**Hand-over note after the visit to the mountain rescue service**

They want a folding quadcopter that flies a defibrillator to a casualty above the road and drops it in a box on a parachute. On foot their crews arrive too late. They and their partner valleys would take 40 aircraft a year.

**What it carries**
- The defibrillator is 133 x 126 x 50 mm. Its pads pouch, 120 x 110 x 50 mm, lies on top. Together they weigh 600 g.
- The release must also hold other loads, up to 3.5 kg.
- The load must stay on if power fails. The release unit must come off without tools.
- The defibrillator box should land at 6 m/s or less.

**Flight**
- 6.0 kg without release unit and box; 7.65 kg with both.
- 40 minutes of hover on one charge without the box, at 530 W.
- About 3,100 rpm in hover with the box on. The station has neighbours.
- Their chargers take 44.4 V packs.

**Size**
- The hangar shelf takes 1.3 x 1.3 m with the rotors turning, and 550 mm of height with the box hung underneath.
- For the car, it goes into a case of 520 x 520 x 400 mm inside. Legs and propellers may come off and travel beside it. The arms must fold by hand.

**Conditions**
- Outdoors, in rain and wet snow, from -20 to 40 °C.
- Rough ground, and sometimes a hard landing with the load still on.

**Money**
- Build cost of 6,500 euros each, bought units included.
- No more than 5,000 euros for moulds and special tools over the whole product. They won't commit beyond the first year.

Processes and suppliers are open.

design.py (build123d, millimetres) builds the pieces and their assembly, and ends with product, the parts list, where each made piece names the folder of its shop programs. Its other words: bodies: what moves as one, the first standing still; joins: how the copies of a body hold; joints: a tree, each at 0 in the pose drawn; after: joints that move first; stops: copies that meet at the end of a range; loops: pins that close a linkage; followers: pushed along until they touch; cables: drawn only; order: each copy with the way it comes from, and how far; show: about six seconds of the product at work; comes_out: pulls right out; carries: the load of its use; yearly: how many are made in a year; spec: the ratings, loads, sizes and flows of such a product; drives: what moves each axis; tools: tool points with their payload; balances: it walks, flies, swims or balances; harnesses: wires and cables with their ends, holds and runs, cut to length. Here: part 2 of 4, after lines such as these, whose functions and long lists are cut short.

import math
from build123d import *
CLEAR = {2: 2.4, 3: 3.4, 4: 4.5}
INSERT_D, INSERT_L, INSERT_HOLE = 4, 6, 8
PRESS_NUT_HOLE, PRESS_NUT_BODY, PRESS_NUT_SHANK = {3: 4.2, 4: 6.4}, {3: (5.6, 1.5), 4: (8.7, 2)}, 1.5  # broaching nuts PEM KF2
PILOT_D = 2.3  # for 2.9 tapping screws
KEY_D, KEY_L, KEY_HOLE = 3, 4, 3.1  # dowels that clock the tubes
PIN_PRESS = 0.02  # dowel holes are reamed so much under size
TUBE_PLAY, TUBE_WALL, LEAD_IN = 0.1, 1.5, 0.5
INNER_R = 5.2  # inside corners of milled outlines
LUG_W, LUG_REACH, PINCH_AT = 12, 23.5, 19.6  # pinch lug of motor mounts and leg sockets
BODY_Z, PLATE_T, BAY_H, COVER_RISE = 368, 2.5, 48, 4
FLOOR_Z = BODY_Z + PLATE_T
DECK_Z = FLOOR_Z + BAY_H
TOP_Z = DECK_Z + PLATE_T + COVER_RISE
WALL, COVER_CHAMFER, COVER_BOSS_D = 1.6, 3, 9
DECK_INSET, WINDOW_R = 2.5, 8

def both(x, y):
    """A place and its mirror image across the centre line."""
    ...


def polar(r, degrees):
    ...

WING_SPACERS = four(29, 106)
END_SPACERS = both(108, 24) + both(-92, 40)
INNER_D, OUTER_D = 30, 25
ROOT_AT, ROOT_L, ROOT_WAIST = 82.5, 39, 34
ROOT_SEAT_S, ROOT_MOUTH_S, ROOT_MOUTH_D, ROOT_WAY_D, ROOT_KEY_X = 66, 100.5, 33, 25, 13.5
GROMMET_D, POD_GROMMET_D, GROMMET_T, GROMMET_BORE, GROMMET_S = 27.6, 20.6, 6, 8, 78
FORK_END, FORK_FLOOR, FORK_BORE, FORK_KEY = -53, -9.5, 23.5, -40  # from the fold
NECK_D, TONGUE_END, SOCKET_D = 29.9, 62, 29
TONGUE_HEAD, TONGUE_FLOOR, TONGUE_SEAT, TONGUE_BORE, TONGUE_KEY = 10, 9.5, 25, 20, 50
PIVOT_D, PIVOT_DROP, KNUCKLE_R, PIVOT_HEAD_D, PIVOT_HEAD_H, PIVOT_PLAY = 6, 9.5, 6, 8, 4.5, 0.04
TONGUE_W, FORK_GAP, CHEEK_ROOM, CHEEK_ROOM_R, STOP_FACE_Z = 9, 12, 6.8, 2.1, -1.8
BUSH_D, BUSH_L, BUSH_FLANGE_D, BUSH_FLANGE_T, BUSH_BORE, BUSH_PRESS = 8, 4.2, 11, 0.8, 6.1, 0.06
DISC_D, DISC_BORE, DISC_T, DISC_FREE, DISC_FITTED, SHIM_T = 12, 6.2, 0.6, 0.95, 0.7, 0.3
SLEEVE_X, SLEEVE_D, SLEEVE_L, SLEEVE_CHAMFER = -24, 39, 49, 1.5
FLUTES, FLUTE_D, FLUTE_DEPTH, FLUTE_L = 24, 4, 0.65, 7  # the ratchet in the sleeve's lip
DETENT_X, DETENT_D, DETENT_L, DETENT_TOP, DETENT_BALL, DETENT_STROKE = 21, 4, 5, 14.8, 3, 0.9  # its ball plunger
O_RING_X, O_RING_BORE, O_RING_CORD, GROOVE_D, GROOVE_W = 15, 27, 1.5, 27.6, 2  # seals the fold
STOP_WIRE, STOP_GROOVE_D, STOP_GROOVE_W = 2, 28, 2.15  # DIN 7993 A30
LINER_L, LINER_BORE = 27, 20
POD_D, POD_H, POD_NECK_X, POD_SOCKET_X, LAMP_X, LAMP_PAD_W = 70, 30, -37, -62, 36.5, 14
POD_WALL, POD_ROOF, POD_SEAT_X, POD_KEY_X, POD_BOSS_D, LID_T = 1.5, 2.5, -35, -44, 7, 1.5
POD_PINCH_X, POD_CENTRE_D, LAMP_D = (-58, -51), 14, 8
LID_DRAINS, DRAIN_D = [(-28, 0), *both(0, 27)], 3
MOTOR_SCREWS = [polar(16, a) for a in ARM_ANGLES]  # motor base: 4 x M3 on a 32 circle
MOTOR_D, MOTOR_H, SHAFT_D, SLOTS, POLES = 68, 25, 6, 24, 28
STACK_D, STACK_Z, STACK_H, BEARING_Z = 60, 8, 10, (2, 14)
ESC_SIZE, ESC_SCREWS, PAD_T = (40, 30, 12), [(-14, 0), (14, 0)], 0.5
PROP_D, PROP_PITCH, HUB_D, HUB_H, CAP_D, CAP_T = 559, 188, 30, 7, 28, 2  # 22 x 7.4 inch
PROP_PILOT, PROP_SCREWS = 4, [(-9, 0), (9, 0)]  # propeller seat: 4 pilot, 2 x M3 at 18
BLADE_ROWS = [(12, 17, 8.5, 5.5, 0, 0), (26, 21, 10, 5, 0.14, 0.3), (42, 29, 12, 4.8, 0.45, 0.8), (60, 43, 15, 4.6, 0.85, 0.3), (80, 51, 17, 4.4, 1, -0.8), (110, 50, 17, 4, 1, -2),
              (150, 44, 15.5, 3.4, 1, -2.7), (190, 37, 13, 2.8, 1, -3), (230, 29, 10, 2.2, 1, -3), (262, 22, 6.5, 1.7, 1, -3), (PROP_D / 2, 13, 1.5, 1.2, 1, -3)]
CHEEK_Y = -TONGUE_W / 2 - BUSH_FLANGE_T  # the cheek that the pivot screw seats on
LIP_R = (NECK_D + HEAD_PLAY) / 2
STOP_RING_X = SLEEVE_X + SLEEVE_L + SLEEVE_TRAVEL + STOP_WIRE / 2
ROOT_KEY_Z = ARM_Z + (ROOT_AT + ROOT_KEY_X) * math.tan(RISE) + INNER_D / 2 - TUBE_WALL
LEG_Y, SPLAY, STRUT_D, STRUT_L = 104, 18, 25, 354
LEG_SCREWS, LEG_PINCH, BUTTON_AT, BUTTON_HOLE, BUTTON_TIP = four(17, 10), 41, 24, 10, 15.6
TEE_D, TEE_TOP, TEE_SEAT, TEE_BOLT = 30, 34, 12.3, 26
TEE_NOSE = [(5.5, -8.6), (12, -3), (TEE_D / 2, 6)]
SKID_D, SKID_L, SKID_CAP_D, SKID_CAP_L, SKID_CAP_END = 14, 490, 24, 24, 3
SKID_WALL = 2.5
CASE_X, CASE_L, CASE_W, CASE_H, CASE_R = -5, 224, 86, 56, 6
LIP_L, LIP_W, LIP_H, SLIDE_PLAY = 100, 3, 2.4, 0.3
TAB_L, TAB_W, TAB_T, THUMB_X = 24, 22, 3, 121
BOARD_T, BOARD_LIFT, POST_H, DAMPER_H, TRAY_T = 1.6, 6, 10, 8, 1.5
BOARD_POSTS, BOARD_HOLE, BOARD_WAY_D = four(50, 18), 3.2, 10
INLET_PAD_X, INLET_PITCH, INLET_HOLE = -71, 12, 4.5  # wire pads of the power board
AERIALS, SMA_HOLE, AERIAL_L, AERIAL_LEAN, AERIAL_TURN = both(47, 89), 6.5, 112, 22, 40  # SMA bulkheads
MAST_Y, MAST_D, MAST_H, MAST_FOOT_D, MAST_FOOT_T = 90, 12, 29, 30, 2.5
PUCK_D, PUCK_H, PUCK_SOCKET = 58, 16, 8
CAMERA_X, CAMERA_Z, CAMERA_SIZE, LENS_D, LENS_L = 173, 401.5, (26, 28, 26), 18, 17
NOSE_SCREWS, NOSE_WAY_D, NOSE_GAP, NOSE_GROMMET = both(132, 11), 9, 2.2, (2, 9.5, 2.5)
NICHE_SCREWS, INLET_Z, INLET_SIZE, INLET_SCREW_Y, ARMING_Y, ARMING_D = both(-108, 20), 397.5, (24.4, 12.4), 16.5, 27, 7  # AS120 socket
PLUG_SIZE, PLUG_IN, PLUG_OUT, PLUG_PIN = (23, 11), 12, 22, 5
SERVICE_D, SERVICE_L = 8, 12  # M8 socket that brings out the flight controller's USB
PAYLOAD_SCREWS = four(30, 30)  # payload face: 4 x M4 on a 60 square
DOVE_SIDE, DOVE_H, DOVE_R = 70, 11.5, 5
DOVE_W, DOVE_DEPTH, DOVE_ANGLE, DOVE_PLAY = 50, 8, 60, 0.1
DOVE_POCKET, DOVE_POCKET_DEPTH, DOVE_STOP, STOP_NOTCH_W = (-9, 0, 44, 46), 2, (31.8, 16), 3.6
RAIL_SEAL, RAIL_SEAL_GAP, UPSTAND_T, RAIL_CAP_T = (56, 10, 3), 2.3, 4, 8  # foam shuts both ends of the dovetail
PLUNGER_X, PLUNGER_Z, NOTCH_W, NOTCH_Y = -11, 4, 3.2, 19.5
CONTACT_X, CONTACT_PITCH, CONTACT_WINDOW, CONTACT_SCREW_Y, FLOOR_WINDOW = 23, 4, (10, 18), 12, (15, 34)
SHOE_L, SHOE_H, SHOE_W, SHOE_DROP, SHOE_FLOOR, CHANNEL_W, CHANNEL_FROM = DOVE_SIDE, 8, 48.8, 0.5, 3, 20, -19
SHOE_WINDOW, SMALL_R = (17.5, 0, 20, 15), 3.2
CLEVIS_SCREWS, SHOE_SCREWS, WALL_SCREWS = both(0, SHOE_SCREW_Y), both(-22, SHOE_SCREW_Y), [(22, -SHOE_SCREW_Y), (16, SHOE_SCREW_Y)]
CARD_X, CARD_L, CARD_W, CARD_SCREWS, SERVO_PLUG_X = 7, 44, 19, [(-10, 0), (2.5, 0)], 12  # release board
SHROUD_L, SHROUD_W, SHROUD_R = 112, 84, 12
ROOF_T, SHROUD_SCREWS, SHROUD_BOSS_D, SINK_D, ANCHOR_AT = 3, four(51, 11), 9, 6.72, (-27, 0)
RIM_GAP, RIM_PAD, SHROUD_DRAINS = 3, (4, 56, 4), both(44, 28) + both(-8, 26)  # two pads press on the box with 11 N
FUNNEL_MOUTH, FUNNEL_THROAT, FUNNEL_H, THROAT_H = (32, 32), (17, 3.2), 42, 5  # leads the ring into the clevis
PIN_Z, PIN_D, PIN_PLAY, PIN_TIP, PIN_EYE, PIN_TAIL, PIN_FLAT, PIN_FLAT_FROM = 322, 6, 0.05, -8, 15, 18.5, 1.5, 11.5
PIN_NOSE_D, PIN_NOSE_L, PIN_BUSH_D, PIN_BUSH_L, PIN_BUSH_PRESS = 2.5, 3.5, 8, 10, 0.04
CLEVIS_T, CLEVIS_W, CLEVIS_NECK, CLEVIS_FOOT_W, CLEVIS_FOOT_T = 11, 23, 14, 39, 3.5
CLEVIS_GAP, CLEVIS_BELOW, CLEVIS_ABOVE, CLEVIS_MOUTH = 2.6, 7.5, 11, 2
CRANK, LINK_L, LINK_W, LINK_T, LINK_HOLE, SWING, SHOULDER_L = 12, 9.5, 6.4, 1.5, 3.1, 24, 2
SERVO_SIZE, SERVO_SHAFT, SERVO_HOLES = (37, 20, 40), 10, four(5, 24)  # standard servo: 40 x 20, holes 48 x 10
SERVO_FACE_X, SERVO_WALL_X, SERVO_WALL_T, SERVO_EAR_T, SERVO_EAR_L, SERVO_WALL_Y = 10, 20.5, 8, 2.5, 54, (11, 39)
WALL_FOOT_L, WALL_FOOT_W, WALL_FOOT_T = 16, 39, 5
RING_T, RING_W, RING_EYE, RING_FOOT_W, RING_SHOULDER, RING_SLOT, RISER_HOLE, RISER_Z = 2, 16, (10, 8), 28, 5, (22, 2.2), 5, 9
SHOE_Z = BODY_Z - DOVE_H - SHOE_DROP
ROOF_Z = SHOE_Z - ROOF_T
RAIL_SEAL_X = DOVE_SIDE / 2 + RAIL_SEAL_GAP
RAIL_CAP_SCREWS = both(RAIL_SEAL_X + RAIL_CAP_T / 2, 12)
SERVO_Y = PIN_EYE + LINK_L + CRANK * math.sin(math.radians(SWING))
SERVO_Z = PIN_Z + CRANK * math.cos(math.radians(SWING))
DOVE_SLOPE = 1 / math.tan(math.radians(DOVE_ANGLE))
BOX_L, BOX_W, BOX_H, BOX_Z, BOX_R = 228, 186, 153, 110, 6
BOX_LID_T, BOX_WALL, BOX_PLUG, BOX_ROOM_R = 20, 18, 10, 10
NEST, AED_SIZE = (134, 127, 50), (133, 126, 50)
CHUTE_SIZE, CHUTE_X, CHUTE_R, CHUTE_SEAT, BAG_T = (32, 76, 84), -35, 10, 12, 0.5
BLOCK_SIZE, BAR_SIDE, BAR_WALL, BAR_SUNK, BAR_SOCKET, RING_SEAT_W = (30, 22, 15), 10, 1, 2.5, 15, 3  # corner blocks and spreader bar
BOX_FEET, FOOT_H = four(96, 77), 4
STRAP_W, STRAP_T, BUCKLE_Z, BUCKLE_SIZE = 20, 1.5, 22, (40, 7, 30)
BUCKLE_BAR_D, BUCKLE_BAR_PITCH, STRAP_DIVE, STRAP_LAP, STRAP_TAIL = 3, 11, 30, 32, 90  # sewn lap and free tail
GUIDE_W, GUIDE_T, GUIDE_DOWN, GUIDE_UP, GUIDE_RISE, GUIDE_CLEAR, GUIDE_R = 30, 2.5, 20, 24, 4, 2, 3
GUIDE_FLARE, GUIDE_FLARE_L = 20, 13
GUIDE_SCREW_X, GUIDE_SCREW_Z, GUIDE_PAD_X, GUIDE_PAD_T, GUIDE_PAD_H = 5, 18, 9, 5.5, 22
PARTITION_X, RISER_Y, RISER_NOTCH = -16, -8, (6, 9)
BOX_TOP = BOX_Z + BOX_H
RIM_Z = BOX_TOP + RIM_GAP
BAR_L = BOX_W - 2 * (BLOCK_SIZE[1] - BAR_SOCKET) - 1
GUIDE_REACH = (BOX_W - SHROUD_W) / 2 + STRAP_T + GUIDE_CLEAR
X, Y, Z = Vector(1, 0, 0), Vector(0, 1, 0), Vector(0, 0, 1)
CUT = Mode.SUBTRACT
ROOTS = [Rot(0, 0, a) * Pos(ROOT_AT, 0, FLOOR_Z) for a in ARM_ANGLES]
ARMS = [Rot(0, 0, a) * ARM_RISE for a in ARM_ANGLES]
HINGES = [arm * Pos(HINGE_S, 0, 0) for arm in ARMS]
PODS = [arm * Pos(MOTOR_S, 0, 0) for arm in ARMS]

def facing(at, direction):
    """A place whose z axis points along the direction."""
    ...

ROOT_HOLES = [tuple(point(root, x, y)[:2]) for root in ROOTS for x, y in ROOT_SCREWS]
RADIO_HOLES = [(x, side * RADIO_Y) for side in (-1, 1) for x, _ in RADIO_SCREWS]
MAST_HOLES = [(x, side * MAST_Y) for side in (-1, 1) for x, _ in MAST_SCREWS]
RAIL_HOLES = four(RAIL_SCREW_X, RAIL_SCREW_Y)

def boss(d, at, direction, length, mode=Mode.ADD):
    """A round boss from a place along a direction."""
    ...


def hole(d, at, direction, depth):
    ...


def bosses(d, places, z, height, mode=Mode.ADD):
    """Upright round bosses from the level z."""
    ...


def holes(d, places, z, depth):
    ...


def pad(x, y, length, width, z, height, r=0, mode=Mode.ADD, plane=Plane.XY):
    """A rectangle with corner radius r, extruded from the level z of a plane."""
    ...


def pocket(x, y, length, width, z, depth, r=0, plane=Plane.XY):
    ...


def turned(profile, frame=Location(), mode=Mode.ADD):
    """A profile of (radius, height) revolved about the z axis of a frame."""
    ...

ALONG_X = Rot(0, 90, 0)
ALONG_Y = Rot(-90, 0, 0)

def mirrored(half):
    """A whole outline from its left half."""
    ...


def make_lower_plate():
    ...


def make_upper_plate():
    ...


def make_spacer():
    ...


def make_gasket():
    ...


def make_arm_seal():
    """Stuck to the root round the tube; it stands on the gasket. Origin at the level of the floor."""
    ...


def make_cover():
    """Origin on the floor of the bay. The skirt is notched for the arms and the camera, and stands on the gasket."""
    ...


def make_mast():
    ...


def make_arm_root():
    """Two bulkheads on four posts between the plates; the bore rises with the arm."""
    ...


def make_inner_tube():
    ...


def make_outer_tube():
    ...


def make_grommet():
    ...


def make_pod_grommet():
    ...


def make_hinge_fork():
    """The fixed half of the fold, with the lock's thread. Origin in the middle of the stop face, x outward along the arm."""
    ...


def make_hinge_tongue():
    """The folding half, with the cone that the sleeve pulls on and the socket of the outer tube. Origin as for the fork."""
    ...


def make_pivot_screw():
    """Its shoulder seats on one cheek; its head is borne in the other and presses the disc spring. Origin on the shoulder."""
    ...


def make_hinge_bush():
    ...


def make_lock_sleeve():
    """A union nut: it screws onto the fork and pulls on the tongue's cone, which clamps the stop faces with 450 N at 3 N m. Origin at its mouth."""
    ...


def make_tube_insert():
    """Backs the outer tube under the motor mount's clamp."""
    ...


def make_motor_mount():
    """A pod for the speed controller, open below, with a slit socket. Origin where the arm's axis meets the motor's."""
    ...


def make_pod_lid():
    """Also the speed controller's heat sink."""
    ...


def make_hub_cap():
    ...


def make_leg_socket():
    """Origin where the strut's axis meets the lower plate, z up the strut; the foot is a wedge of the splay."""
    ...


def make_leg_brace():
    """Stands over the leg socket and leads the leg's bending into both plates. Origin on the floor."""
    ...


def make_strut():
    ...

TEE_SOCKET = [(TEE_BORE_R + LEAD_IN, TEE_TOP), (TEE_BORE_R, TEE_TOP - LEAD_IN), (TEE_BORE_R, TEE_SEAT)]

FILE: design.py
def make_tee():
    """Origin on the skid's axis, z up the strut."""
    with BuildPart() as tee:
        turned([(0, TEE_NOSE[0][1]), *TEE_NOSE, (TEE_D / 2, TEE_TOP - LEAD_IN), (TEE_D / 2 - LEAD_IN, TEE_TOP), *TEE_SOCKET, (0, TEE_SEAT)])
        hole(SKID_D + TUBE_PLAY, (-TEE_D, 0, 0), X, 2 * TEE_D)
        hole(CLEAR[3], (-TEE_D, 0, TEE_BOLT), X, 2 * TEE_D)
        hole(4, (0, 0, 0), Z, TEE_SEAT)
    return tee.part


def make_skid():
    with BuildPart() as skid:
        boss(SKID_D, (-SKID_L / 2, 0, 0), X, SKID_L)
        hole(SKID_D - 2 * SKID_WALL, (-SKID_L / 2, 0, 0), X, SKID_L)
    return skid.part


# ================================================================ payload connector and release
def dovetail(top, play):
    """The dovetail's section, widest at the level top."""
    half, low = DOVE_W / 2 - play, DOVE_DEPTH + 1
    with BuildSketch(Plane.YZ) as section:
        Polygon((half, top), (-half, top), (low * DOVE_SLOPE - half, top - low), (half - low * DOVE_SLOPE, top - low), align=None)
    return section.sketch


def make_payload_rail():
    """The aircraft's half of the quick connector. Origin on its underside."""
    with BuildPart() as rail:
        pad(0, 0, DOVE_SIDE, DOVE_SIDE, 0, DOVE_H, DOVE_R)
        extrude(dovetail(DOVE_DEPTH, 0), DOVE_SIDE, both=True, mode=CUT)
        pocket(*DOVE_POCKET, DOVE_H, -DOVE_POCKET_DEPTH, WINDOW_R)
        pocket(CONTACT_X, 0, *CONTACT_WINDOW, 0, DOVE_H, SMALL_R)
        holes(4, PAYLOAD_SCREWS, 0, DOVE_H)
        holes(2, both(CONTACT_X, CONTACT_SCREW_Y), 0, DOVE_H)
        holes(KEY_D - PIN_PRESS, [DOVE_STOP], 0, DOVE_H)
        hole(5, (PLUNGER_X, 0, PLUNGER_Z), -Y, DOVE_SIDE)
    return rail.part


def make_rail_cap():
    """Shuts the front of the dovetail. Origin under the aircraft's centre, level with the rail's underside."""
    with BuildPart() as cap:
        pad(RAIL_SEAL_X + RAIL_CAP_T / 2, 0, RAIL_CAP_T, RAIL_SEAL[0] + 2, 0, DOVE_H, 1)
        holes(PILOT_D, RAIL_CAP_SCREWS, DOVE_H, -INSERT_HOLE)
    return cap.part


def make_rail_seal():
    with BuildPart() as seal:
        pad(0, RAIL_SEAL[1] / 2, *RAIL_SEAL[:2], 0, RAIL_SEAL[2], 0.5)
    return seal.part


def make_payload_shoe():
    """The payload's half: the release board lies in its channel, and the plunger drops into its notch."""
    with BuildPart() as shoe:
        pad(0, 0, SHOE_L, SHOE_W, 0, SHOE_H, SMALL_R)
        extrude(dovetail(DOVE_DEPTH + SHOE_DROP, DOVE_PLAY), SHOE_L, both=True, mode=Mode.INTERSECT)
        pocket(CHANNEL_FROM + SHOE_L / 2, 0, SHOE_L, CHANNEL_W, SHOE_FLOOR, SHOE_H, INNER_R)
        pocket(*SHOE_WINDOW, 0, SHOE_H, SMALL_R)
        with BuildSketch():
            with Locations((PLUNGER_X, -NOTCH_Y - DOVE_DEPTH / 2)):
                SlotCenterToCenter(DOVE_DEPTH, NOTCH_W, rotation=90)
            with Locations((DOVE_STOP[0] + DOVE_DEPTH / 2, DOVE_STOP[1])):
                SlotCenterToCenter(DOVE_DEPTH, STOP_NOTCH_W)
        extrude(amount=SHOE_H, mode=CUT)
        holes(3, CLEVIS_SCREWS + SHOE_SCREWS + WALL_SCREWS + CARD_SCREWS, 0, SHOE_H)
        holes(4, [ANCHOR_AT], 0, SHOE_H)
    return shoe.part


def make_release_board():
    with BuildPart() as board:
        pad(CARD_X, 0, CARD_L, CARD_W, 0, BOARD_T)
        holes(BOARD_HOLE, CARD_SCREWS, 0, BOARD_T)
    return board.part


def make_release_bracket():
    """The roof of the release unit with the wall that carries the servo. Origin under the roof.
    A buttress and a foot lead the servo's push and pull into both sides of the shoe.
    The upstand shuts the back of the dovetail, and keeps a unit that is turned round from entering it."""
    servo_z, (near, far) = SERVO_Z - SERVO_SHAFT - ROOF_Z, SERVO_WALL_Y
    low, back = servo_z - SERVO_EAR_L / 2 - 1, SERVO_WALL_X + SERVO_WALL_T
    with BuildPart() as bracket:
        pad(0, 0, SHROUD_L, SHROUD_W, 0, ROOF_T, SHROUD_R)
        pad(SERVO_WALL_X + SERVO_WALL_T / 2, (near + far) / 2, SERVO_WALL_T, far - near, 0, low)
        pad(back - WALL_FOOT_L / 2, 0, WALL_FOOT_L, WALL_FOOT_W, 0, -WALL_FOOT_T)
        pocket(*SHOE_WINDOW, ROOF_T, -ROOF_T - WALL_FOOT_T, SMALL_R)
        with BuildSketch(Plane.YZ.offset(SERVO_WALL_X)):
            Polygon((near, 0), (-near, 0), (-near, -WALL_FOOT_T), (near, low / 2), align=None)
        extrude(amount=SERVO_WALL_T)
        pad(-RAIL_SEAL_X - UPSTAND_T / 2, 0, UPSTAND_T, RAIL_SEAL[0], ROOF_T, RAIL_SEAL[1])
        pocket(near + 3, servo_z - SERVO_SHAFT, 2, 4, SERVO_WALL_X, SERVO_WALL_T, plane=Plane.YZ)
        with BuildSketch(Plane.XZ.offset(-near)):
            Polygon((back, 0), (back, low / 2), (back + 2 * SERVO_WALL_T, 0), align=None)
        extrude(amount=-ROOF_T)
        pocket(SERVO_Y, servo_z, SERVO_SIZE[1] + 2 * SLIDE_PLAY, SERVO_SIZE[2] + 2 * SLIDE_PLAY, SERVO_WALL_X, SERVO_WALL_T, plane=Plane.YZ)
        for y, z in SERVO_HOLES:
            hole(PILOT_D, (SERVO_WALL_X, SERVO_Y + y, servo_z + z), X, SERVO_WALL_T)
        holes(CLEAR[3], WALL_SCREWS, ROOF_T, -ROOF_T - WALL_FOOT_T)
        holes(CLEAR[3], CLEVIS_SCREWS + SHOE_SCREWS + SHROUD_SCREWS + CARD_SCREWS, 0, ROOF_T)
        holes(CLEAR[4], [ANCHOR_AT], 0, ROOF_T)
        for x, y in SHROUD_SCREWS:
            turned([(0, 0), (SINK_D / 2, 0), (0, -SINK_D / 2)], Pos(x, y, ROOF_T), CUT)
    return bracket.part


def funnel(wall, mode):
    """The ring's funnel and throat, a wall's thickness larger all round."""
    mouth, throat = ([size + 2 * wall for size in sizes] for sizes in (FUNNEL_MOUTH, FUNNEL_THROAT))
    with BuildSketch() as low:
        Rectangle(*mouth)
    with BuildSketch(Plane.XY.offset(FUNNEL_H)) as high:
        Rectangle(*throat)
    loft([low.sketch, high.sketch], ruled=True, mode=mode)
    pad(0, 0, *throat, FUNNEL_H, THROAT_H, mode=mode)


def make_release_shroud():
    """The parachute's bay is open below; the release stands over a floor, whose only way in is the ring's funnel. Origin under the rim."""
    height, wall_y, pad_y, back = ROOF_Z - RIM_Z, SHROUD_W / 2 - WALL, SHROUD_W / 2 - GUIDE_PAD_T, -SHROUD_L / 2
    boss_z = height - INSERT_HOLE - WALL
    with BuildPart() as shroud:
        pad(0, 0, SHROUD_L, SHROUD_W, 0, height)
        pocket(0, 0, SHROUD_L - 2 * WALL, SHROUD_W - 2 * WALL, 0, height, SHROUD_R - WALL)
        pad(PARTITION_X - WALL / 2, 0, WALL, 2 * wall_y, 0, height)
        pad(PARTITION_X - back, 0, SHROUD_L, SHROUD_W, 0, WALL)
        with BuildSketch(Plane.XZ):
            Polygon((back, 0), (back + RIM_PAD[0], 0), (back, 5 * RIM_PAD[0]), align=None)
        extrude(amount=wall_y, both=True)
        with BuildSketch(Plane.YZ.offset(PARTITION_X)):
            Polygon((pad_y, 0), (wall_y, 0), (wall_y, GUIDE_PAD_H + 2 * GUIDE_PAD_T), (pad_y, GUIDE_PAD_H), align=None)
            mirror(about=Plane.YZ)
        extrude(amount=GUIDE_PAD_X - PARTITION_X)
        bosses(SHROUD_BOSS_D, SHROUD_SCREWS, boss_z, height - boss_z)
        for x, y in SHROUD_SCREWS:
            with BuildSketch(Plane((x, y, boss_z))):
                Circle(SHROUD_BOSS_D / 2)
            extrude(amount=1.5 * SHROUD_BOSS_D, dir=(math.copysign(1, x), 0, -1))
        pad(0, 0, SHROUD_L, SHROUD_W, 0, height, SHROUD_R, Mode.INTERSECT)
        funnel(WALL, Mode.ADD)
        funnel(0, CUT)
        pocket(PARTITION_X, RISER_Y, 4 * WALL, RISER_NOTCH[0], 0, RISER_NOTCH[1])
        holes(INSERT_D, SHROUD_SCREWS, height, -INSERT_HOLE)
        holes(DRAIN_D, SHROUD_DRAINS, 0, WALL)
        for side in (-1, 1):
            for y in (-SHROUD_W / 2, pad_y):
                hole(CLEAR[3], (side * GUIDE_SCREW_X, y, GUIDE_SCREW_Z - RIM_GAP), Y, GUIDE_PAD_T)
    return shroud.part


def make_rim_pad():
    with BuildPart() as cushion:
        pad(0, 0, *RIM_PAD[:2], 0, RIM_PAD[2], 0.5)
    return cushion.part


def make_clevis():
    """Bears the release pin in a bush on each side of the ring. Origin on the pin's axis."""
    top, mouth = ROOF_Z - PIN_Z, CLEVIS_GAP / 2 + CLEVIS_MOUTH
    with BuildPart() as clevis:
        with BuildSketch(Plane.YZ) as side:
            Polygon(*[(y, z) for z, y in mirrored([(-CLEVIS_BELOW, CLEVIS_W / 2), (CLEVIS_BELOW, CLEVIS_W / 2), (2 * CLEVIS_BELOW, CLEVIS_NECK / 2), (top - CLEVIS_FOOT_T, CLEVIS_NECK / 2),
                                                   (top - CLEVIS_FOOT_T, CLEVIS_FOOT_W / 2), (top, CLEVIS_FOOT_W / 2)])], align=None)
            fillet([v for v in side.vertices() if abs(v.X) < CLEVIS_FOOT_W / 2 - 1], SMALL_R)
            SlotOverall(2 * CLEVIS_ABOVE, CLEVIS_GAP, rotation=90, mode=CUT)
            Polygon((-mouth, -CLEVIS_BELOW), (mouth, -CLEVIS_BELOW), (0, mouth - CLEVIS_BELOW), align=None, mode=CUT)
        extrude(amount=CLEVIS_T / 2, both=True)
        hole(PIN_BUSH_D, (0, -CLEVIS_W / 2, 0), Y, CLEVIS_W)
        holes(CLEAR[3], CLEVIS_SCREWS, top, -CLEVIS_FOOT_T)
    return clevis.part


PIN_R = (PIN_D - PIN_PLAY) / 2
PIN_PROFILE = [(PIN_NOSE_D / 2, PIN_TIP), (PIN_R, PIN_TIP + PIN_NOSE_L), (PIN_R, PIN_TAIL)]


def make_release_pin():
    with BuildPart() as pin:
        turned([(0, PIN_TIP), *PIN_PROFILE, (0, PIN_TAIL)], ALONG_Y)
        pocket(PIN_TAIL, 0, 2 * (PIN_TAIL - PIN_FLAT_FROM), PIN_D, PIN_FLAT, PIN_D, plane=Plane.YZ)
        hole(2, (PIN_FLAT, PIN_EYE, 0), -X, PIN_D)
    return pin.part


def make_release_link():
    with BuildPart() as link:
        with BuildSketch():
            SlotCenterToCenter(LINK_L, LINK_W)
        extrude(amount=LINK_T)
        holes(LINK_HOLE, [(-LINK_L / 2, 0), (LINK_L / 2, 0)], 0, LINK_T)
    return link.part


def band(start, heading, thickness, runs):
    """The section of a strip in the YZ plane, from a point of its middle line; a run is a straight length, then a turn to the left and its inside radius."""
    here, edges = Vector(start), ([], [])

    def across(centre, degrees, left):
        return centre + Vector(polar(left, degrees + 90))

    for length, turn, radius in runs:
        ahead = here + Vector(polar(length, heading))
        r = math.copysign(radius + thickness / 2, turn)
        centre = across(ahead, heading, r)
        for side, left in zip(edges, (thickness / 2, -thickness / 2)):
            side.append(Edge.make_line(across(here, heading, left), across(ahead, heading, left)))
            if turn:
                side.append(Edge.make_three_point_arc(*(across(centre, heading + share * turn, left - r) for share in (0, 0.5, 1))))
        heading += turn
        here = across(centre, heading, -r)
    with BuildSketch(Plane.YZ) as section:
        make_face([*edges[0], *edges[1], Edge.make_line(edges[0][0] @ 0, edges[1][0] @ 0), Edge.make_line(edges[0][-1] @ 1, edges[1][-1] @ 1)])
    return section.sketch


GUIDE_RUNS = [(GUIDE_UP - GUIDE_RISE - GUIDE_T - GUIDE_R, 90, GUIDE_R), (GUIDE_REACH - GUIDE_T - 2 * GUIDE_R, -90, GUIDE_R),
              (GUIDE_RISE - GUIDE_R + GUIDE_DOWN, GUIDE_FLARE, GUIDE_R), (GUIDE_FLARE_L, 0, 0)]


def make_box_guide():
    """Reaches over the strap and down the box's side against sway; its end is flared. Origin on the box's top, at the shroud's wall."""
    with BuildPart() as guide:
        extrude(band((GUIDE_T / 2, GUIDE_UP), -90, GUIDE_T, GUIDE_RUNS), GUIDE_W / 2, both=True)
        for sense in (-1, 1):
            hole(CLEAR[3], (sense * GUIDE_SCREW_X, 0, GUIDE_SCREW_Z), Y, GUIDE_T)
    return guide.part


# ================================================================ box
# The load goes from the ring through the spreader bar and the upper corner blocks into the strap's upright legs, and under the lower blocks.
def block_seats(z, sense):
    for side in (-1, 1):
        pocket(0, side * BOX_W / 2, BLOCK_SIZE[0], 2 * BLOCK_SIZE[1], z, sense * BLOCK_SIZE[2], INNER_R)


def make_box():
    height, floor = BOX_H - BOX_LID_T, BOX_H - BOX_LID_T - BOX_PLUG - 2 * NEST[2]
    with BuildPart() as box:
        pad(0, 0, BOX_L, BOX_W, 0, height, BOX_R + 1)
        fillet(box.edges().group_by(Axis.Z)[0], BOX_R)
        pocket(0, 0, BOX_L - 2 * BOX_WALL, BOX_W - 2 * BOX_WALL, floor + NEST[2], height, BOX_ROOM_R)
        pocket(0, 0, *NEST[:2], floor, height, BOX_ROOM_R)
        block_seats(0, 1)
    return box.part


def make_box_lid():
    with BuildPart() as lid:
        pad(0, 0, BOX_L, BOX_W, 0, BOX_LID_T, BOX_R + 1)
        fillet(lid.edges().group_by(Axis.Z)[-1], BOX_R)
        pad(0, 0, BOX_L - 2 * BOX_WALL, BOX_W - 2 * BOX_WALL, 0, -BOX_PLUG, BOX_ROOM_R)
        block_seats(BOX_LID_T, -1)
        pocket(0, 0, BAR_SIDE, BAR_L, BOX_LID_T, -BAR_SUNK - BAR_SIDE)
        pocket(CHUTE_X, 0, *CHUTE_SIZE[:2], BOX_LID_T, -CHUTE_SEAT, CHUTE_R)
        with BuildSketch(Plane.XY.offset(BOX_LID_T)):
            SlotCenterToCenter(RING_FOOT_W, RING_SEAT_W)
        extrude(amount=-BLOCK_SIZE[2], mode=CUT)
    return lid.part


def make_corner_block():
    """Let into the foam's edge; the strap runs between its two ribs, and the socket takes the spreader bar. Origin on the box's upper left edge."""
    width, depth, height = BLOCK_SIZE
    with BuildPart() as block:
        pad(0, 0, width, 2 * depth, -height, height + STRAP_T, INNER_R)
        pad(-depth, -depth, 2 * (depth + STRAP_T), 2 * (depth + STRAP_T), -width / 2, width, BOX_R + STRAP_T, Mode.INTERSECT, Plane.YZ)
        extrude(band((-depth, STRAP_T), 0, 2 * STRAP_T, [(depth - BOX_R, -90, BOX_R), (height, 0, 0)]), (STRAP_W + 1) / 2, both=True, mode=CUT)
        pocket(0, -depth, BAR_SIDE + SLIDE_PLAY, 2 * BAR_SOCKET, -BAR_SUNK, -BAR_SIDE - SLIDE_PLAY)
    return block.part


def make_spreader_bar():
    with BuildPart() as bar:
        pad(0, 0, BAR_SIDE, BAR_SIDE, -BAR_L / 2, BAR_L, plane=Plane.XZ)
        pocket(0, 0, BAR_SIDE - 2 * BAR_WALL, BAR_SIDE - 2 * BAR_WALL, -BAR_L / 2, BAR_L, plane=Plane.XZ)
    return bar.part


def strap_runs():
    """From the tail under the box, through the buckle, once round the box, and round the buckle's upper bar to the sewn lap."""
    r, layer, dive = BUCKLE_BAR_D / 2, STRAP_T + 0.1, math.radians(STRAP_DIVE)
    slant = ((BUCKLE_BAR_D + STRAP_T) * math.cos(dive) - layer) / math.sin(dive)
    eye = (BUCKLE_BAR_D + STRAP_T) * math.sin(dive) + slant * math.cos(dive)
    across, upright = BOX_W - 2 * BOX_R, BOX_H - 2 * BOX_R
    return [(STRAP_TAIL, -90, BOX_R + layer), (BUCKLE_Z - BOX_R - eye, STRAP_DIVE, r), (slant, -180 - STRAP_DIVE, r), (BUCKLE_Z - BOX_R, 90, BOX_R),
            (across, 90, BOX_R), (upright, 90, BOX_R), (across, 90, BOX_R),
            (BOX_H - BOX_R - BUCKLE_Z - BUCKLE_BAR_PITCH, -180 - STRAP_DIVE, r), (slant, STRAP_DIVE, r), (STRAP_LAP, 0, 0)]


def make_strap():
    """Origin under the box."""
    runs = strap_runs()
    with BuildPart() as strap:
        extrude(band((STRAP_TAIL + BOX_R - BOX_W / 2, BOX_R - runs[0][2] - STRAP_T / 2), 180, STRAP_T, runs), STRAP_W / 2, both=True)
    return strap.part


def make_strap_ring():
    """The bar and the strap pass through its foot, the riser is hitched above them, and the long eye hangs on the release pin. Origin level with the lid."""
    crown, foot = PIN_Z - BOX_TOP + PIN_R - RING_EYE[1] / 2, RING_FOOT_W / 2
    with BuildPart() as ring:
        with BuildSketch() as flat:
            Polygon(*[(x, y) for y, x in mirrored([(-BLOCK_SIZE[2], foot), (RING_SHOULDER, foot), (RING_SHOULDER + foot, RING_W / 2), (crown, RING_W / 2)])], align=None)
            fillet([v for v in flat.vertices() if v.Y < crown - 1], 3)
            with Locations((0, crown)):
                Circle(RING_W / 2)
            with Locations((0, crown - (RING_EYE[0] - RING_EYE[1]) / 2)):
                SlotOverall(*RING_EYE, rotation=90, mode=CUT)
            with Locations((0, RISER_Z)):
                Circle(RISER_HOLE / 2, mode=CUT)
            with Locations((0, RING_SLOT[1] / 2)):
                RectangleRounded(*RING_SLOT, 0.8, mode=CUT)
            with Locations((0, TUBE_PLAY - BAR_SUNK - BAR_SIDE / 2)):
                Rectangle(BAR_SIDE + 2 * TUBE_PLAY, BAR_SIDE + 2 * TUBE_PLAY, mode=CUT)
        extrude(amount=RING_T)
    return ring.part


# ================================================================ bought units, to their catalogue sizes
def make_motor_stator():
    """Spoked base, bearing tube and the laminated stack."""
    with BuildPart() as stator:
        turned([(6.5, 0), (31, 0), (33, 2), (33, 4), (20, 4), (20, 7), (9, 7), (9, 19), (6.5, 19), (6.5, 14), (5.8, 14), (5.8, 7), (6.5, 7)])
        holes(9, [polar(25.5, a) for a in range(135, 406, 30)], 0, 4)
        with BuildSketch(Plane.XY.offset(STACK_Z)):
            with PolarLocations(25.5, SLOTS):
                Rectangle(8, 2.6)
            with PolarLocations(29.5, SLOTS):
                Rectangle(1.6, 6)
            Circle(STACK_D / 2, mode=Mode.INTERSECT)
            Circle(22)
            with PolarLocations(14.5, 6):
                Circle(4.5, mode=CUT)
            Circle(8, mode=CUT)
        extrude(amount=STACK_H)
        holes(3, MOTOR_SCREWS, 0, 7)
    return stator.part


def make_motor_winding():
    with BuildPart() as winding:
        with BuildSketch(Plane.XY.offset(STACK_Z - 2)):
            with PolarLocations(25.4, SLOTS):
                Rectangle(6, 5.4)
        extrude(amount=STACK_H + 4)
        with BuildSketch(Plane.XY.offset(STACK_Z)):
            with PolarLocations(25.5, SLOTS):
                Rectangle(8, 2.6)
        extrude(amount=STACK_H, mode=CUT)
        turned([(23, 5), (25, 5), (25, 7), (23, 7)])
    return winding.part


def make_motor_bell():
    """Spoked bell with the shaft and the propeller seat."""
    r, shaft = MOTOR_D / 2, SHAFT_D / 2
    with BuildPart() as bell:
        turned([(0, 0.3), (shaft, 0.3), (shaft, 1.25), (2.5, 1.25), (2.5, 2), (shaft, 2), (shaft, 19), (4, 19), (4, 19.5), (13, 19.5), (13, 21.5), (r - 1.5, 20.8), (r - 1.5, 5.5),
                (r, 5.5), (r, 21), (r - 2, 23), (14, 24), (14, MOTOR_H), (PROP_PILOT / 2, MOTOR_H), (PROP_PILOT / 2, MOTOR_H + 6), (0, MOTOR_H + 6)])
        holes(15, [polar(22.8, a) for a in range(0, 360, 45)], 20, 5)
        holes(3, PROP_SCREWS, MOTOR_H, -5.5)
    return bell.part


def make_motor_magnets():
    r = MOTOR_D / 2 - 1.5
    with BuildPart() as magnets:
        turned([(STACK_D / 2 + 0.5, STACK_Z), (r, STACK_Z), (r, STACK_Z + STACK_H + 1), (STACK_D / 2 + 0.5, STACK_Z + STACK_H + 1)])
        with BuildSketch(Plane.XY.offset(STACK_Z)):
            with PolarLocations(r - 1, POLES):
                Rectangle(4, 1.2)
        extrude(amount=STACK_H, mode=CUT)
    return magnets.part


def make_ring(bore, d, height):
    with BuildPart() as ring:
        boss(d, (0, 0, 0), Z, height)
        hole(bore, (0, 0, 0), Z, height)
    return ring.part


def make_shaft_clip():
    with BuildPart() as clip:
        add(make_ring(5, 10, 0.7))
        pocket(4, 0, 8, 4.1, 0, 0.7)
    return clip.part


def blade_section(radius, chord, ahead, thickness, share, rise):
    """A cambered section that leads toward +y, for a blade that turns anticlockwise."""
    angle = share * math.atan(PROP_PITCH / (2 * math.pi * radius))
    nose_z = HUB_H / 2 + rise

    def on_chord(along, up):
        return ahead - along * chord * math.cos(angle) - up * thickness * math.sin(angle), nose_z - along * chord * math.sin(angle) + up * thickness * math.cos(angle)

    stations = [(1, 0.16, 0), (0.7, 0.36, 0.3), (0.35, 0.5, 0.38), (0.1, 0.36, 0.16)]  # along the chord, half thickness, camber
    upper = [on_chord(a, share * camber + half) for a, half, camber in stations]
    lower = [on_chord(a, share * camber - half) for a, half, camber in reversed(stations)]
    with BuildSketch(Plane.YZ.offset(radius)) as section:
        with BuildLine():
            add(Edge.make_spline([Vector(p) for p in (*upper, on_chord(0, 0), *lower)], parameters=[0, 2, 4.4, 6.4, 8, 9.6, 11.6, 14, 16]))
            Line(lower[-1], upper[0])
        make_face()
    return section.sketch


def make_propeller(hand):
    """hand is +1 for anticlockwise, -1 for clockwise."""
    with BuildPart() as propeller:
        blade = loft([blade_section(*row) for row in BLADE_ROWS])
        add(blade.rotate(Axis.Z, 180))
        boss(HUB_D, (0, 0, 0), Z, HUB_H)
        holes(PROP_PILOT, [(0, 0)], 0, HUB_H)
        holes(3.2, PROP_SCREWS, 0, HUB_H)
        if hand < 0:
            mirror(about=Plane.XZ, mode=Mode.REPLACE)
    return propeller.part


def make_cased_unit(size, screws, sockets=()):
    """A cased module with M3 threads underneath; a socket is its mouth, its way out and its number of pins."""
    with BuildPart() as unit:
        pad(0, 0, *size[:2], 0, size[2], 2)
        chamfer(unit.edges().group_by(Axis.Z)[-1], 0.8)
        holes(3, screws, 0, 6)
        for at, out, pins in sockets:
            pocket(0, 0, 1.25 * pins + 1.6, 4.6, 0, -3.2, plane=Plane(at, x_dir=Y if out.X else X, z_dir=out))
    return unit.part


def make_thermal_pad():
    with BuildPart() as sheet:
        pad(0, 0, *ESC_SIZE[:2], 0, PAD_T, 2)
        holes(CLEAR[3], ESC_SCREWS, 0, PAD_T)
    return sheet.part


def make_lamp():
    with BuildPart() as lamp:
        turned([(0, -4), (LAMP_D / 2 - 0.05, -4), (LAMP_D / 2 - 0.05, 0), (6, 0), (6, 7), (0, 7)])
        fillet(lamp.edges().sort_by(Axis.Z)[-1], 4)
    return lamp.part


def make_snap_button():
    """A V spring with a button, as it sits in the strut. Origin on the strut's axis at the button."""
    r = math.sqrt((STRUT_D / 2 - TUBE_WALL) ** 2 - (BUTTON_HOLE / 2) ** 2)
    with BuildPart() as button:
        with BuildSketch(Plane.XZ):
            Polygon((r, 6), (r - 0.5, 6), (r - 0.5, -6), (0, -39), (0.5 - r, -6), (0.5 - r, 6), (-r, 6), (-r, -6), (-0.3, -40), (0.3, -40), (r, -6), align=None)
        extrude(amount=BUTTON_HOLE / 2, both=True)
        boss(BUTTON_HOLE - 0.1, (r - 0.2, 0, 0), X, BUTTON_TIP - r + 0.2)
        fillet(button.edges().sort_by(Axis.X)[-1], 1.8)
    return button.part

def make_disc_spring():
    """At its free height. Origin under its outer rim."""
    with BuildPart() as spring:
        turned([(DISC_D / 2, 0), (DISC_D / 2, DISC_T), (DISC_BORE / 2, DISC_FREE), (DISC_BORE / 2, DISC_FREE - DISC_T)])
    return spring.part


def make_detent_body():
    """Origin in its mouth."""
    with BuildPart() as body:
        boss(DETENT_D, (0, 0, 0), -Z, DETENT_L)
        hole(DETENT_BALL + 0.05, (0, 0, 0), -Z, DETENT_L - 0.5)
    return body.part


def make_stop_ring():
    with BuildPart() as ring:
        Torus((STOP_GROOVE_D + STOP_WIRE) / 2, STOP_WIRE / 2)
        pocket(STOP_GROOVE_D / 2, 0, STOP_GROOVE_D / 2, 3, -STOP_WIRE, 2 * STOP_WIRE)
    return ring.part


def make_skid_cap():
    r = SKID_CAP_D / 2
    with BuildPart() as cap:
        turned([(0, SKID_CAP_END), (r - 2, SKID_CAP_END), (r, SKID_CAP_END - 2), (r, -12), (SKID_D / 2 + 1.5, SKID_CAP_END - SKID_CAP_L),
                (SKID_D / 2 - 0.1, SKID_CAP_END - SKID_CAP_L), (SKID_D / 2 - 0.1, 0), (0, 0)])
    return cap.part


def make_soft_block(size, r):
    with BuildPart() as block:
        pad(0, 0, *size[:2], 0, size[2])
        fillet(block.edges(), r)
    return block.part


def make_defibrillator():
    """With its pouch of pads on top."""
    with BuildPart() as unit:
        pad(0, 0, *AED_SIZE[:2], 0, AED_SIZE[2], 16)
        fillet(unit.edges().filter_by(Plane.XY), 5)
        pad(0, 0, 120, 110, AED_SIZE[2], NEST[2], 14)
        fillet(unit.edges().group_by(Axis.Z)[-1], 10)
    return unit.part


def make_buckle():
    """A ladder lock: two bars, and a lip that nips the tail. Origin on the box's side, level with the lower bar."""
    width, thick, height = BUCKLE_SIZE
    with BuildPart() as buckle:
        pad(0, 0, width, height, STRAP_T, thick - STRAP_T, 4, plane=Plane.XZ)
        pocket(0, 0, STRAP_W + 1, height, 0, 2 * STRAP_T, plane=Plane.XZ)
        pocket(0, height / 4, STRAP_W + 1, height, 0, thick, plane=Plane.XZ)
        for z in (0, BUCKLE_BAR_PITCH):
            boss(BUCKLE_BAR_D - 0.1, (-STRAP_W / 2 - 1, -STRAP_T - BUCKLE_BAR_D / 2, z), X, STRAP_W + 2)
    return buckle.part


def make_canopy():
    """Folded with its lines, as it lies in the bag."""
    return make_soft_block([size - 2 * BAG_T for size in CHUTE_SIZE], CHUTE_R - BAG_T)


def make_deployment_bag():
    """Its elastic mouth looks down, and the static line is sewn to the tab on its crown."""
    with BuildPart() as bag:
        add(make_soft_block(CHUTE_SIZE, CHUTE_R))
        with Locations((0, 0, BAG_T)):
            add(make_canopy(), mode=CUT)
        pocket(0, 0, *CHUTE_SIZE[:2], 0, BAG_T)
        pad(0, 0, STRAP_T, STRAP_W, CHUTE_SIZE[2], 4)
    return bag.part


def make_eye_screw():
    """Origin under its collar."""
    with BuildPart() as screw:
        shank(4, 10)
        boss(8, (0, 0, 0), Z, 2.5)
        with Locations(Pos(0, 0, 6.5) * ALONG_X):
            Torus(4.25, 1.25)
    return screw.part


def puck_lights():
    """The two status windows in the satellite receiver's rim."""
    with BuildSketch(Plane.XY.offset(3)) as windows:
        Circle(PUCK_D / 2 + 0.3)
        Rectangle(2 * PUCK_D, 20, mode=Mode.INTERSECT)
    return windows.sketch


def make_satellite_receiver():
    """Origin on the mast's top."""
    r = PUCK_D / 2
    with BuildPart() as puck:
        turned([(0, 0), (MAST_D / 2 + 0.05, 0), (MAST_D / 2 + 0.05, -PUCK_SOCKET), (10, -PUCK_SOCKET), (10, -1), (r - 3, -1), (r, 2), (r, PUCK_H), (0, PUCK_H)])
        fillet(puck.edges().sort_by(Axis.Z)[-1], 3)
        extrude(puck_lights(), 9, mode=CUT)
        hole(3, (0, 0, -PUCK_SOCKET / 2), -Y, 10)
        pocket(0, 0, 6.6, 4.6, 0, 3)
    return puck.part


def make_receiver_window():
    with BuildPart() as window:
        extrude(puck_lights(), 9)
    return window.part


def make_camera():
    length, width, height = CAMERA_SIZE
    with BuildPart() as camera:
        pad(0, 0, length, height, -width / 2, width, 3, plane=Plane.XZ)
        turned([(0, 0), (7, 0), (7, 5), (LENS_D / 2, 7), (LENS_D / 2, LENS_L), (7, LENS_L), (6, LENS_L - 1), (0, LENS_L - 1)], Pos(length / 2, 0, 0) * ALONG_X)
        for side in (-1, 1):
            hole(3, (0, side * width / 2, 0), Y * -side, 6)
        pocket(0, 0, 6.6, 4.6, -length / 2, 3.2, plane=Plane.YZ)
    return camera.part


def hexagon(flats, z, height, mode=Mode.ADD):
    with BuildSketch(Plane.XY.offset(z)) as face:
        RegularPolygon(flats / 2, 6, major_radius=False)
    extrude(face.sketch, height, mode=mode)


SMA_D, SMA_PITCH, SMA_L, SMA_NUT_T = 6.35, 0.706, 11, 2


def make_bulkhead():
    with BuildPart() as jack:
        boss(SMA_D, (0, 0, 0), -Z, SMA_L)
        hexagon(8, 0, 2)
        boss(3.5, (0, 0, 2), Z, 6)
    return jack.part


def make_nut(d, flats, height):
    with BuildPart() as nut:
        hexagon(flats, 0, height)
        hole(d, (0, 0, 0), Z, height)
    return nut.part


def make_aerial():
    """Hangs from its SMA nut; the rod leans at the knuckle."""
    with BuildPart() as aerial:
        boss(10, (0, 0, 0), -Z, 16)
        with Locations((0, 0, -16)):
            Sphere(5.4)
        turned([(0, 0), (4.5, 0), (4.5, 30), (5, AERIAL_L - 2), (3.5, AERIAL_L), (0, AERIAL_L)], Pos(0, 0, -16) * Rot(0, 180 - AERIAL_LEAN, 0))
        hole(SMA_D, (0, 0, 0), -Z, 7.5)
    return aerial.part


def make_battery_socket():
    """AS120 panel socket. Origin under its flange; the mouth looks toward -x."""
    with BuildPart() as socket:
        pad(0, 0, 41, 16, 0, -2, 4, plane=Plane.YZ)
        pad(0, 0, *INLET_SIZE, 0, 14, 1, plane=Plane.YZ)
        pocket(0, 0, *PLUG_SIZE, -2, PLUG_IN, 1, Plane.YZ)
        for side in (-1, 1):
            boss(PLUG_PIN, (-1.5, side * INLET_PITCH / 2, 0), X, PLUG_IN)
            hole(CLEAR[3], (0, side * INLET_SCREW_Y, 0), -X, 2)
    return socket.part


def make_battery_plug():
    """AS120 plug with its hood. Origin in the socket's mouth."""
    with BuildPart() as housing:
        pad(0, 0, *PLUG_SIZE, 0, PLUG_IN, 1, plane=Plane.YZ)
        pad(0, 0, *INLET_SIZE, 0, -PLUG_OUT, 3, plane=Plane.YZ)
        chamfer(housing.edges().group_by(Axis.X)[0], 1.5)
        for side in (-1, 1):
            hole(PLUG_PIN, (0, side * INLET_PITCH / 2, 0), X, PLUG_IN)
    return housing.part


def make_arming_button():
    with BuildPart() as button:
        turned([(0, -14), (ARMING_D / 2, -14), (ARMING_D / 2, 0), (5, 0), (5, 1.5), (3, 2), (3, 5), (0, 5)])
    return button.part


def make_service_socket():
    """With its cap on. Origin under its flange."""
    with BuildPart() as socket:
        turned([(0, -SERVICE_L), (SERVICE_D / 2, -SERVICE_L), (SERVICE_D / 2, 0), (5.5, 0), (5.5, 2), (4, 2), (4, 3), (5, 3), (5, 10), (4, 11), (0, 11)])
    return socket.part


def make_damper():
    """Silicone bobbin with an M3 stud below and an M3 thread above."""
    with BuildPart() as damper:
        turned([(0, -4), (1.5, -4), (1.5, 0), (4, 0), (4, 2), (3.2, DAMPER_H / 2), (4, DAMPER_H - 2), (4, DAMPER_H), (1.5, DAMPER_H), (1.5, 2.8), (0, 2.8)])
    return damper.part


CONTACT_REACH = BODY_Z - SHOE_Z - SHOE_FLOOR - BOARD_T


def make_contact_block():
    """Three ramped spring leaves that ride up on the release board, drawn at their working height. Origin under its flange."""
    pins = [(0, k * CONTACT_PITCH) for k in (-1, 0, 1)]
    with BuildPart() as block:
        pad(0, 0, 13, 30, 0, 1.5, 2)
        pad(0, 0, 8, 14, 0, -4.2, 1)
        bosses(1.5, pins, 0, 4)
        with BuildSketch(*[Plane.XZ.offset(y) for _, y in pins]):
            Polygon((-3.8, -4.2), (-0.3, -CONTACT_REACH), (0.3, -CONTACT_REACH), (3.8, -4.2), align=None)
        extrude(amount=0.75, both=True)
        holes(CLEAR[2], both(0, CONTACT_SCREW_Y), 0, 1.5)
    return block.part


def make_plunger():
    """Origin on the face that it screws against."""
    with BuildPart() as plunger:
        turned([(0, -16), (1.2, -16), (1.5, -15.5), (1.5, -10), (2.5, -10), (2.5, 0), (2.5, 8), (6, 10), (6, 16), (4, 18), (0, 18)])
        hexagon(7, 0, 5)
    return plunger.part


def make_servo():
    """Origin on its shaft's axis, in the plane of the release pin."""
    length, width, height = SERVO_SIZE
    with BuildPart() as servo:
        pad(0, -SERVO_SHAFT, width, height, SERVO_FACE_X, length, 1.5, plane=Plane.YZ)
        pad(0, -SERVO_SHAFT, width - 2, SERVO_EAR_L, SERVO_WALL_X, -SERVO_EAR_T, 1.5, plane=Plane.YZ)
        boss(13, (SERVO_FACE_X, 0, 0), -X, 2)
        hole(6, (SERVO_FACE_X - 2, 0, 0), X, 8)
        for y, z in SERVO_HOLES:
            hole(CLEAR[3], (SERVO_WALL_X, y, z - SERVO_SHAFT), -X, SERVO_EAR_T)
    return servo.part


HORN_X, HORN_T = PIN_FLAT + SHOULDER_L, 4


def make_servo_horn():
    """The output shaft with its clamped horn, which points down."""
    with BuildPart() as horn:
        with BuildSketch(Plane.YZ.offset(HORN_X)):
            Circle(5)
            with Locations((0, -CRANK / 2)):
                SlotCenterToCenter(CRANK, 6, rotation=90)
        extrude(amount=HORN_T)
        boss(5.9, (HORN_X, 0, 0), X, 12.4)
        hole(2, (HORN_X, 0, -CRANK), X, HORN_T)
    return horn.part


# ================================================================ standard parts
def shank(d, length):
    turned([(0, 0), (d / 2, 0), (d / 2, 0.12 * d - length), (0.38 * d, -length), (0, -length)])


def make_button_screw(d, length):
    """ISO 7380."""
    with BuildPart() as screw:
        shank(d, length)
        turned([(0, 0), (0.95 * d, 0), (0.95 * d, 0.08 * d), (0.86 * d, 0.22 * d), (0.66 * d, 0.41 * d), (0.39 * d, 0.55 * d), (0, 0.55 * d)])
        hexagon({3: 2, 4: 2.5}[d], 0.2 * d, d, CUT)
    return screw.part


def make_cap_screw(d, length):
    """ISO 4762."""
    head, key = {2: (3.8, 1.5), 3: (5.5, 2.5)}[d]
    with BuildPart() as screw:
        shank(d, length)
        boss(head, (0, 0, 0), Z, d)
        chamfer(screw.edges().sort_by(Axis.Z)[-1], 0.09 * d)
        hexagon(key, 0.45 * d, d, CUT)
    return screw.part


def make_countersunk_screw():
    """ISO 10642 M3 x 8."""
    with BuildPart() as screw:
        shank(3, 8)
        turned([(0, 0), (SINK_D / 2, 0), (0, -SINK_D / 2)])
        hexagon(2, 0, -1.3, CUT)
    return screw.part


def make_set_screw(d, length):
    """ISO 4026."""
    with BuildPart() as screw:
        shank(d, length)
        hexagon(d / 2, 0, -d / 2, CUT)
    return screw.part


def make_tapping_screw():
    with BuildPart() as screw:
        turned([(0, -9.5), (0.3, -9.5), (1.45, -7.2), (1.45, 0), (2.75, 0), (2.75, 1.4), (1.8, 2.4), (0, 2.4)])
        pocket(0, 0, 3, 0.7, 1.1, 2)
        pocket(0, 0, 0.7, 3, 1.1, 2)
    return screw.part


def make_shoulder_screw():
    with BuildPart() as screw:
        shank(2, SHOULDER_L + 3.5)
        turned([(0, -SHOULDER_L), (1.5, -SHOULDER_L), (1.5, 0), (2.5, 0), (2.5, 2), (0, 2)])
        hexagon(1.5, 0.8, 2, CUT)
    return screw.part


def make_thumb_screw():
    """DIN 653 M4 x 12."""
    with BuildPart() as screw:
        shank(4, 12)
        turned([(0, 0), (7.5, 0), (8, 0.5), (8, 3), (7.5, 3.5), (0, 3.5)])
    return screw.part


def make_lock_nut():
    """ISO 10511 M3."""
    with BuildPart() as nut:
        hexagon(5.5, 0, 2.4)
        turned([(0, 2.4), (2.6, 2.4), (2.2, 4), (0, 4)])
        hole(3, (0, 0, 0), Z, 4)
    return nut.part


def make_press_nut(d):
    """Its knurled shank is drawn at the size of the hole that it broaches."""
    body, height = PRESS_NUT_BODY[d]
    with BuildPart() as nut:
        turned([(d / 2, -PRESS_NUT_SHANK), (PRESS_NUT_HOLE[d] / 2, -PRESS_NUT_SHANK), (PRESS_NUT_HOLE[d] / 2, 0), (body / 2, 0), (body / 2, height), (d / 2, height)])
    return nut.part


def make_insert():
    with BuildPart() as insert:
        boss(INSERT_D, (0, 0, 0), -Z, INSERT_L)
        hole(3, (0, 0, 0), -Z, INSERT_L)
    return insert.part


def make_dowel(d, length):
    """ISO 2338."""
    with BuildPart() as dowel:
        boss(d, (0, 0, 0), Z, length)
        chamfer(dowel.edges().filter_by(GeomType.CIRCLE), d / 10)
    return dowel.part


# ================================================================ sockets of the bought units: mouth, way out, pins
PILOT_SOCKETS = {"power 1": ((35, 12, 7), X, 6), "power 2": ((35, -12, 7), X, 6), "outputs": ((35, 0, 7), X, 7), "arming": ((-35, 10, 7), -X, 2), "usb": ((-35, -10, 7), -X, 4),
                 "can 1": ((-9, -20, 7), -Y, 4), "can 2": ((-9, 20, 7), Y, 4), "radio 1": ((5, -20, 7), -Y, 5), "radio 2": ((5, 20, 7), Y, 5)}
RECEIVER_SOCKETS = {"serial": ((5, 0, 12), Z, 5)}
DATALINK_SOCKETS = {**RECEIVER_SOCKETS, "video": ((17, -7, 12), Z, 4)}

if __name__ == "__main__":
    m3x6, m3x8, m3x12, m3x14, m3x35 = (make_button_screw(3, length) for length in (6, 8, 12, 14, 35))
    m4x10, m4x20, pinch_screw, m2x4 = make_button_screw(4, 10), make_button_screw(4, 20), make_cap_screw(3, 12), make_cap_screw(2, 4)
    tapping_screw, shoulder_screw, lock_nut, insert = make_tapping_screw(), make_shoulder_screw(), make_lock_nut(), make_insert()
    key, pivot, press_nut = make_dowel(KEY_D, KEY_L), make_pivot_screw(), make_press_nut(3)
    shim, disc_spring, detent, ball, stop_ring = make_ring(BUSH_BORE, DISC_D, SHIM_T), make_disc_spring(), make_detent_body(), Sphere(DETENT_BALL / 2), make_stop_ring()
    m3_set, m4_set = make_set_screw(3, 4), make_set_screw(4, 5)
    spacer, root, inner_tube, grommet, fork = make_spacer(), make_arm_root(), make_inner_tube(), make_grommet(), make_hinge_fork()
    tongue, bush, sleeve, outer_tube, liner = make_hinge_tongue(), make_hinge_bush(), make_lock_sleeve(), make_outer_tube(), make_tube_insert()
    mount, pod_lid, thermal_pad, controller, lamp = make_motor_mount(), make_pod_lid(), make_thermal_pad(), make_cased_unit(ESC_SIZE, ESC_SCREWS), make_lamp()
    stator, winding, bell, magnets, clip = make_motor_stator(), make_motor_winding(), make_motor_bell(), make_motor_magnets(), make_shaft_clip()
    outer_race, inner_race = make_ring(8.6, 13, 5), make_ring(SHAFT_D, 8.2, 5)
    anticlockwise, clockwise, cap = make_propeller(1), make_propeller(-1), make_hub_cap()
    socket, strut, button, tee, skid, skid_cap = make_leg_socket(), make_strut(), make_snap_button(), make_tee(), make_skid(), make_skid_cap()
    mast, puck, window, bulkhead, aerial = make_mast(), make_satellite_receiver(), make_receiver_window(), make_bulkhead(), make_aerial()
    bulkhead_nut, board_spacer, post, damper = make_nut(SMA_D, 8, SMA_NUT_T), make_ring(3.2, 6, BOARD_LIFT), make_nut(3, 5.5, POST_H), make_damper()
    arm_seal, pod_grommet, o_ring, brace = make_arm_seal(), make_pod_grommet(), Torus((O_RING_BORE + O_RING_CORD) / 2, O_RING_CORD / 2), make_leg_brace()
    guide, corner_block, foot = make_box_guide(), make_corner_block(), Cone(8.4, 10, FOOT_H, align=(Align.CENTER, Align.CENTER, Align.MAX))
    case_top, deck_top, lid_z = TOP_Z + CASE_H, DECK_Z + PLATE_T, -POD_H / 2 - LID_T

    assembly = Compound(children=[
        Location((0, 0, BODY_Z)) * make_lower_plate(),  # Lower plate-1
        Location((0, 0, DECK_Z)) * make_upper_plate(),  # Upper plate-1
        Location((0, 0, FLOOR_Z)) * make_gasket(),  # Gasket-1
        Location((0, 0, FLOOR_Z)) * make_cover(),  # Cover-1
        *[Location((x, y, FLOOR_Z)) * spacer for x, y in WING_SPACERS + END_SPACERS],  # Spacer
        *[facing((x, y, BODY_Z), -Z) * m3x8 for x, y in WING_SPACERS + END_SPACERS + RADIO_HOLES + NOSE_SCREWS + NICHE_SCREWS],  # Floor screw, nylon patch
        *[Location((x, y, deck_top)) * m3x8 for x, y in END_SPACERS],  # Deck screw, thread lock
        *[Location((x, y, TOP_Z)) * m3x12 for x, y in WING_SPACERS],  # Cover screw, nylon patch
        *[facing((x, y, DECK_Z), -Z) * press_nut for x, y in RAIL_HOLES + MAST_HOLES],  # Press nut
        facing((THUMB_X, 0, DECK_Z), -Z) * make_press_nut(4),  # Battery nut-1

        *[place * root for place in ROOTS],  # Arm root
        *[facing((x, y, BODY_Z), -Z) * m4x10 for x, y in ROOT_HOLES],  # Root screw, thread lock
        *[Location((x, y, deck_top)) * m4x10 for x, y in ROOT_HOLES],  # Root screw, thread lock
        *[arm * Pos(ROOT_SEAT_S, 0, 0) * inner_tube for arm in ARMS],  # Inner tube
        *[arm * Pos(GROMMET_S, 0, 0) * ALONG_X * grommet for arm in ARMS],  # Grommet
        *[place * Plane.YZ.offset(ROOT_L / 2).location * arm_seal for place in ROOTS],  # Arm seal
        *[place * Pos(ROOT_KEY_X, 0, ROOT_KEY_Z - FLOOR_Z) * key for place in ROOTS],  # Tube pin
        *[hinge * Pos(FORK_KEY, 0, -INNER_D / 2) * key for hinge in HINGES],  # Tube pin
        *[hinge * Pos(TONGUE_KEY, 0, 0.4 - NECK_D / 2) * key for hinge in HINGES],  # Tube pin
        *[pod * Pos(POD_KEY_X, 0, -POD_H / 2) * key for pod in PODS],  # Tube pin
        *[hinge * fork for hinge in HINGES],  # Hinge fork
        *[hinge * tongue for hinge in HINGES],  # Hinge tongue
        *[hinge * facing((0, side * TONGUE_W / 2, -PIVOT_DROP), Y * -side) * bush for hinge in HINGES for side in (-1, 1)],  # Hinge bush
        *[hinge * facing((0, CHEEK_Y, -PIVOT_DROP), Y) * pivot for hinge in HINGES],  # Pivot screw, thread lock
        *[hinge * facing((0, -CHEEK_Y, -PIVOT_DROP), Y) * shim for hinge in HINGES],  # Pivot shim
        *[hinge * facing((0, SHIM_T - CHEEK_Y, -PIVOT_DROP), Y) * disc_spring for hinge in HINGES],  # Disc spring
        *[hinge * facing((DETENT_X, 0, -DETENT_TOP), -Z) * detent for hinge in HINGES],  # Detent body
        *[hinge * Pos(DETENT_X, 0, DETENT_BALL / 2 - LIP_R - FLUTE_DEPTH) * ALONG_X * ball for hinge in HINGES],  # Detent ball
        *[hinge * Pos(STOP_RING_X, 0, 0) * ALONG_X * stop_ring for hinge in HINGES],  # Sleeve stop ring
        *[hinge * Pos(O_RING_X, 0, 0) * ALONG_X * o_ring for hinge in HINGES],  # Sleeve O-ring
        *[hinge * Pos(SLEEVE_X, 0, 0) * ALONG_X * sleeve for hinge in HINGES],  # Lock sleeve
        *[hinge * Pos(TONGUE_SEAT, 0, 0) * outer_tube for hinge in HINGES],  # Outer tube
        *[pod * facing((POD_SEAT_X, 0, 0), -X) * liner for pod in PODS],  # Tube insert
        *[pod * Pos(POD_SEAT_X - LINER_L, 0, 0) * ALONG_X * pod_grommet for pod in PODS],  # Pod grommet
        *[pod * mount for pod in PODS],  # Motor mount
        *[pod * Pos(x, PINCH_AT, LUG_W / 2) * pinch_screw for pod in PODS for x in POD_PINCH_X],  # Pinch screw, nylon patch
        *[pod * facing((LAMP_X, 0, 0), X) * lamp for pod in PODS],  # Navigation light
        *[pod * Pos(0, 0, lid_z) * pod_lid for pod in PODS],  # Pod lid
        *[pod * Pos(0, 0, -POD_H / 2) * thermal_pad for pod in PODS],  # Thermal pad
        *[pod * Pos(0, 0, PAD_T - POD_H / 2) * controller for pod in PODS],  # Speed controller
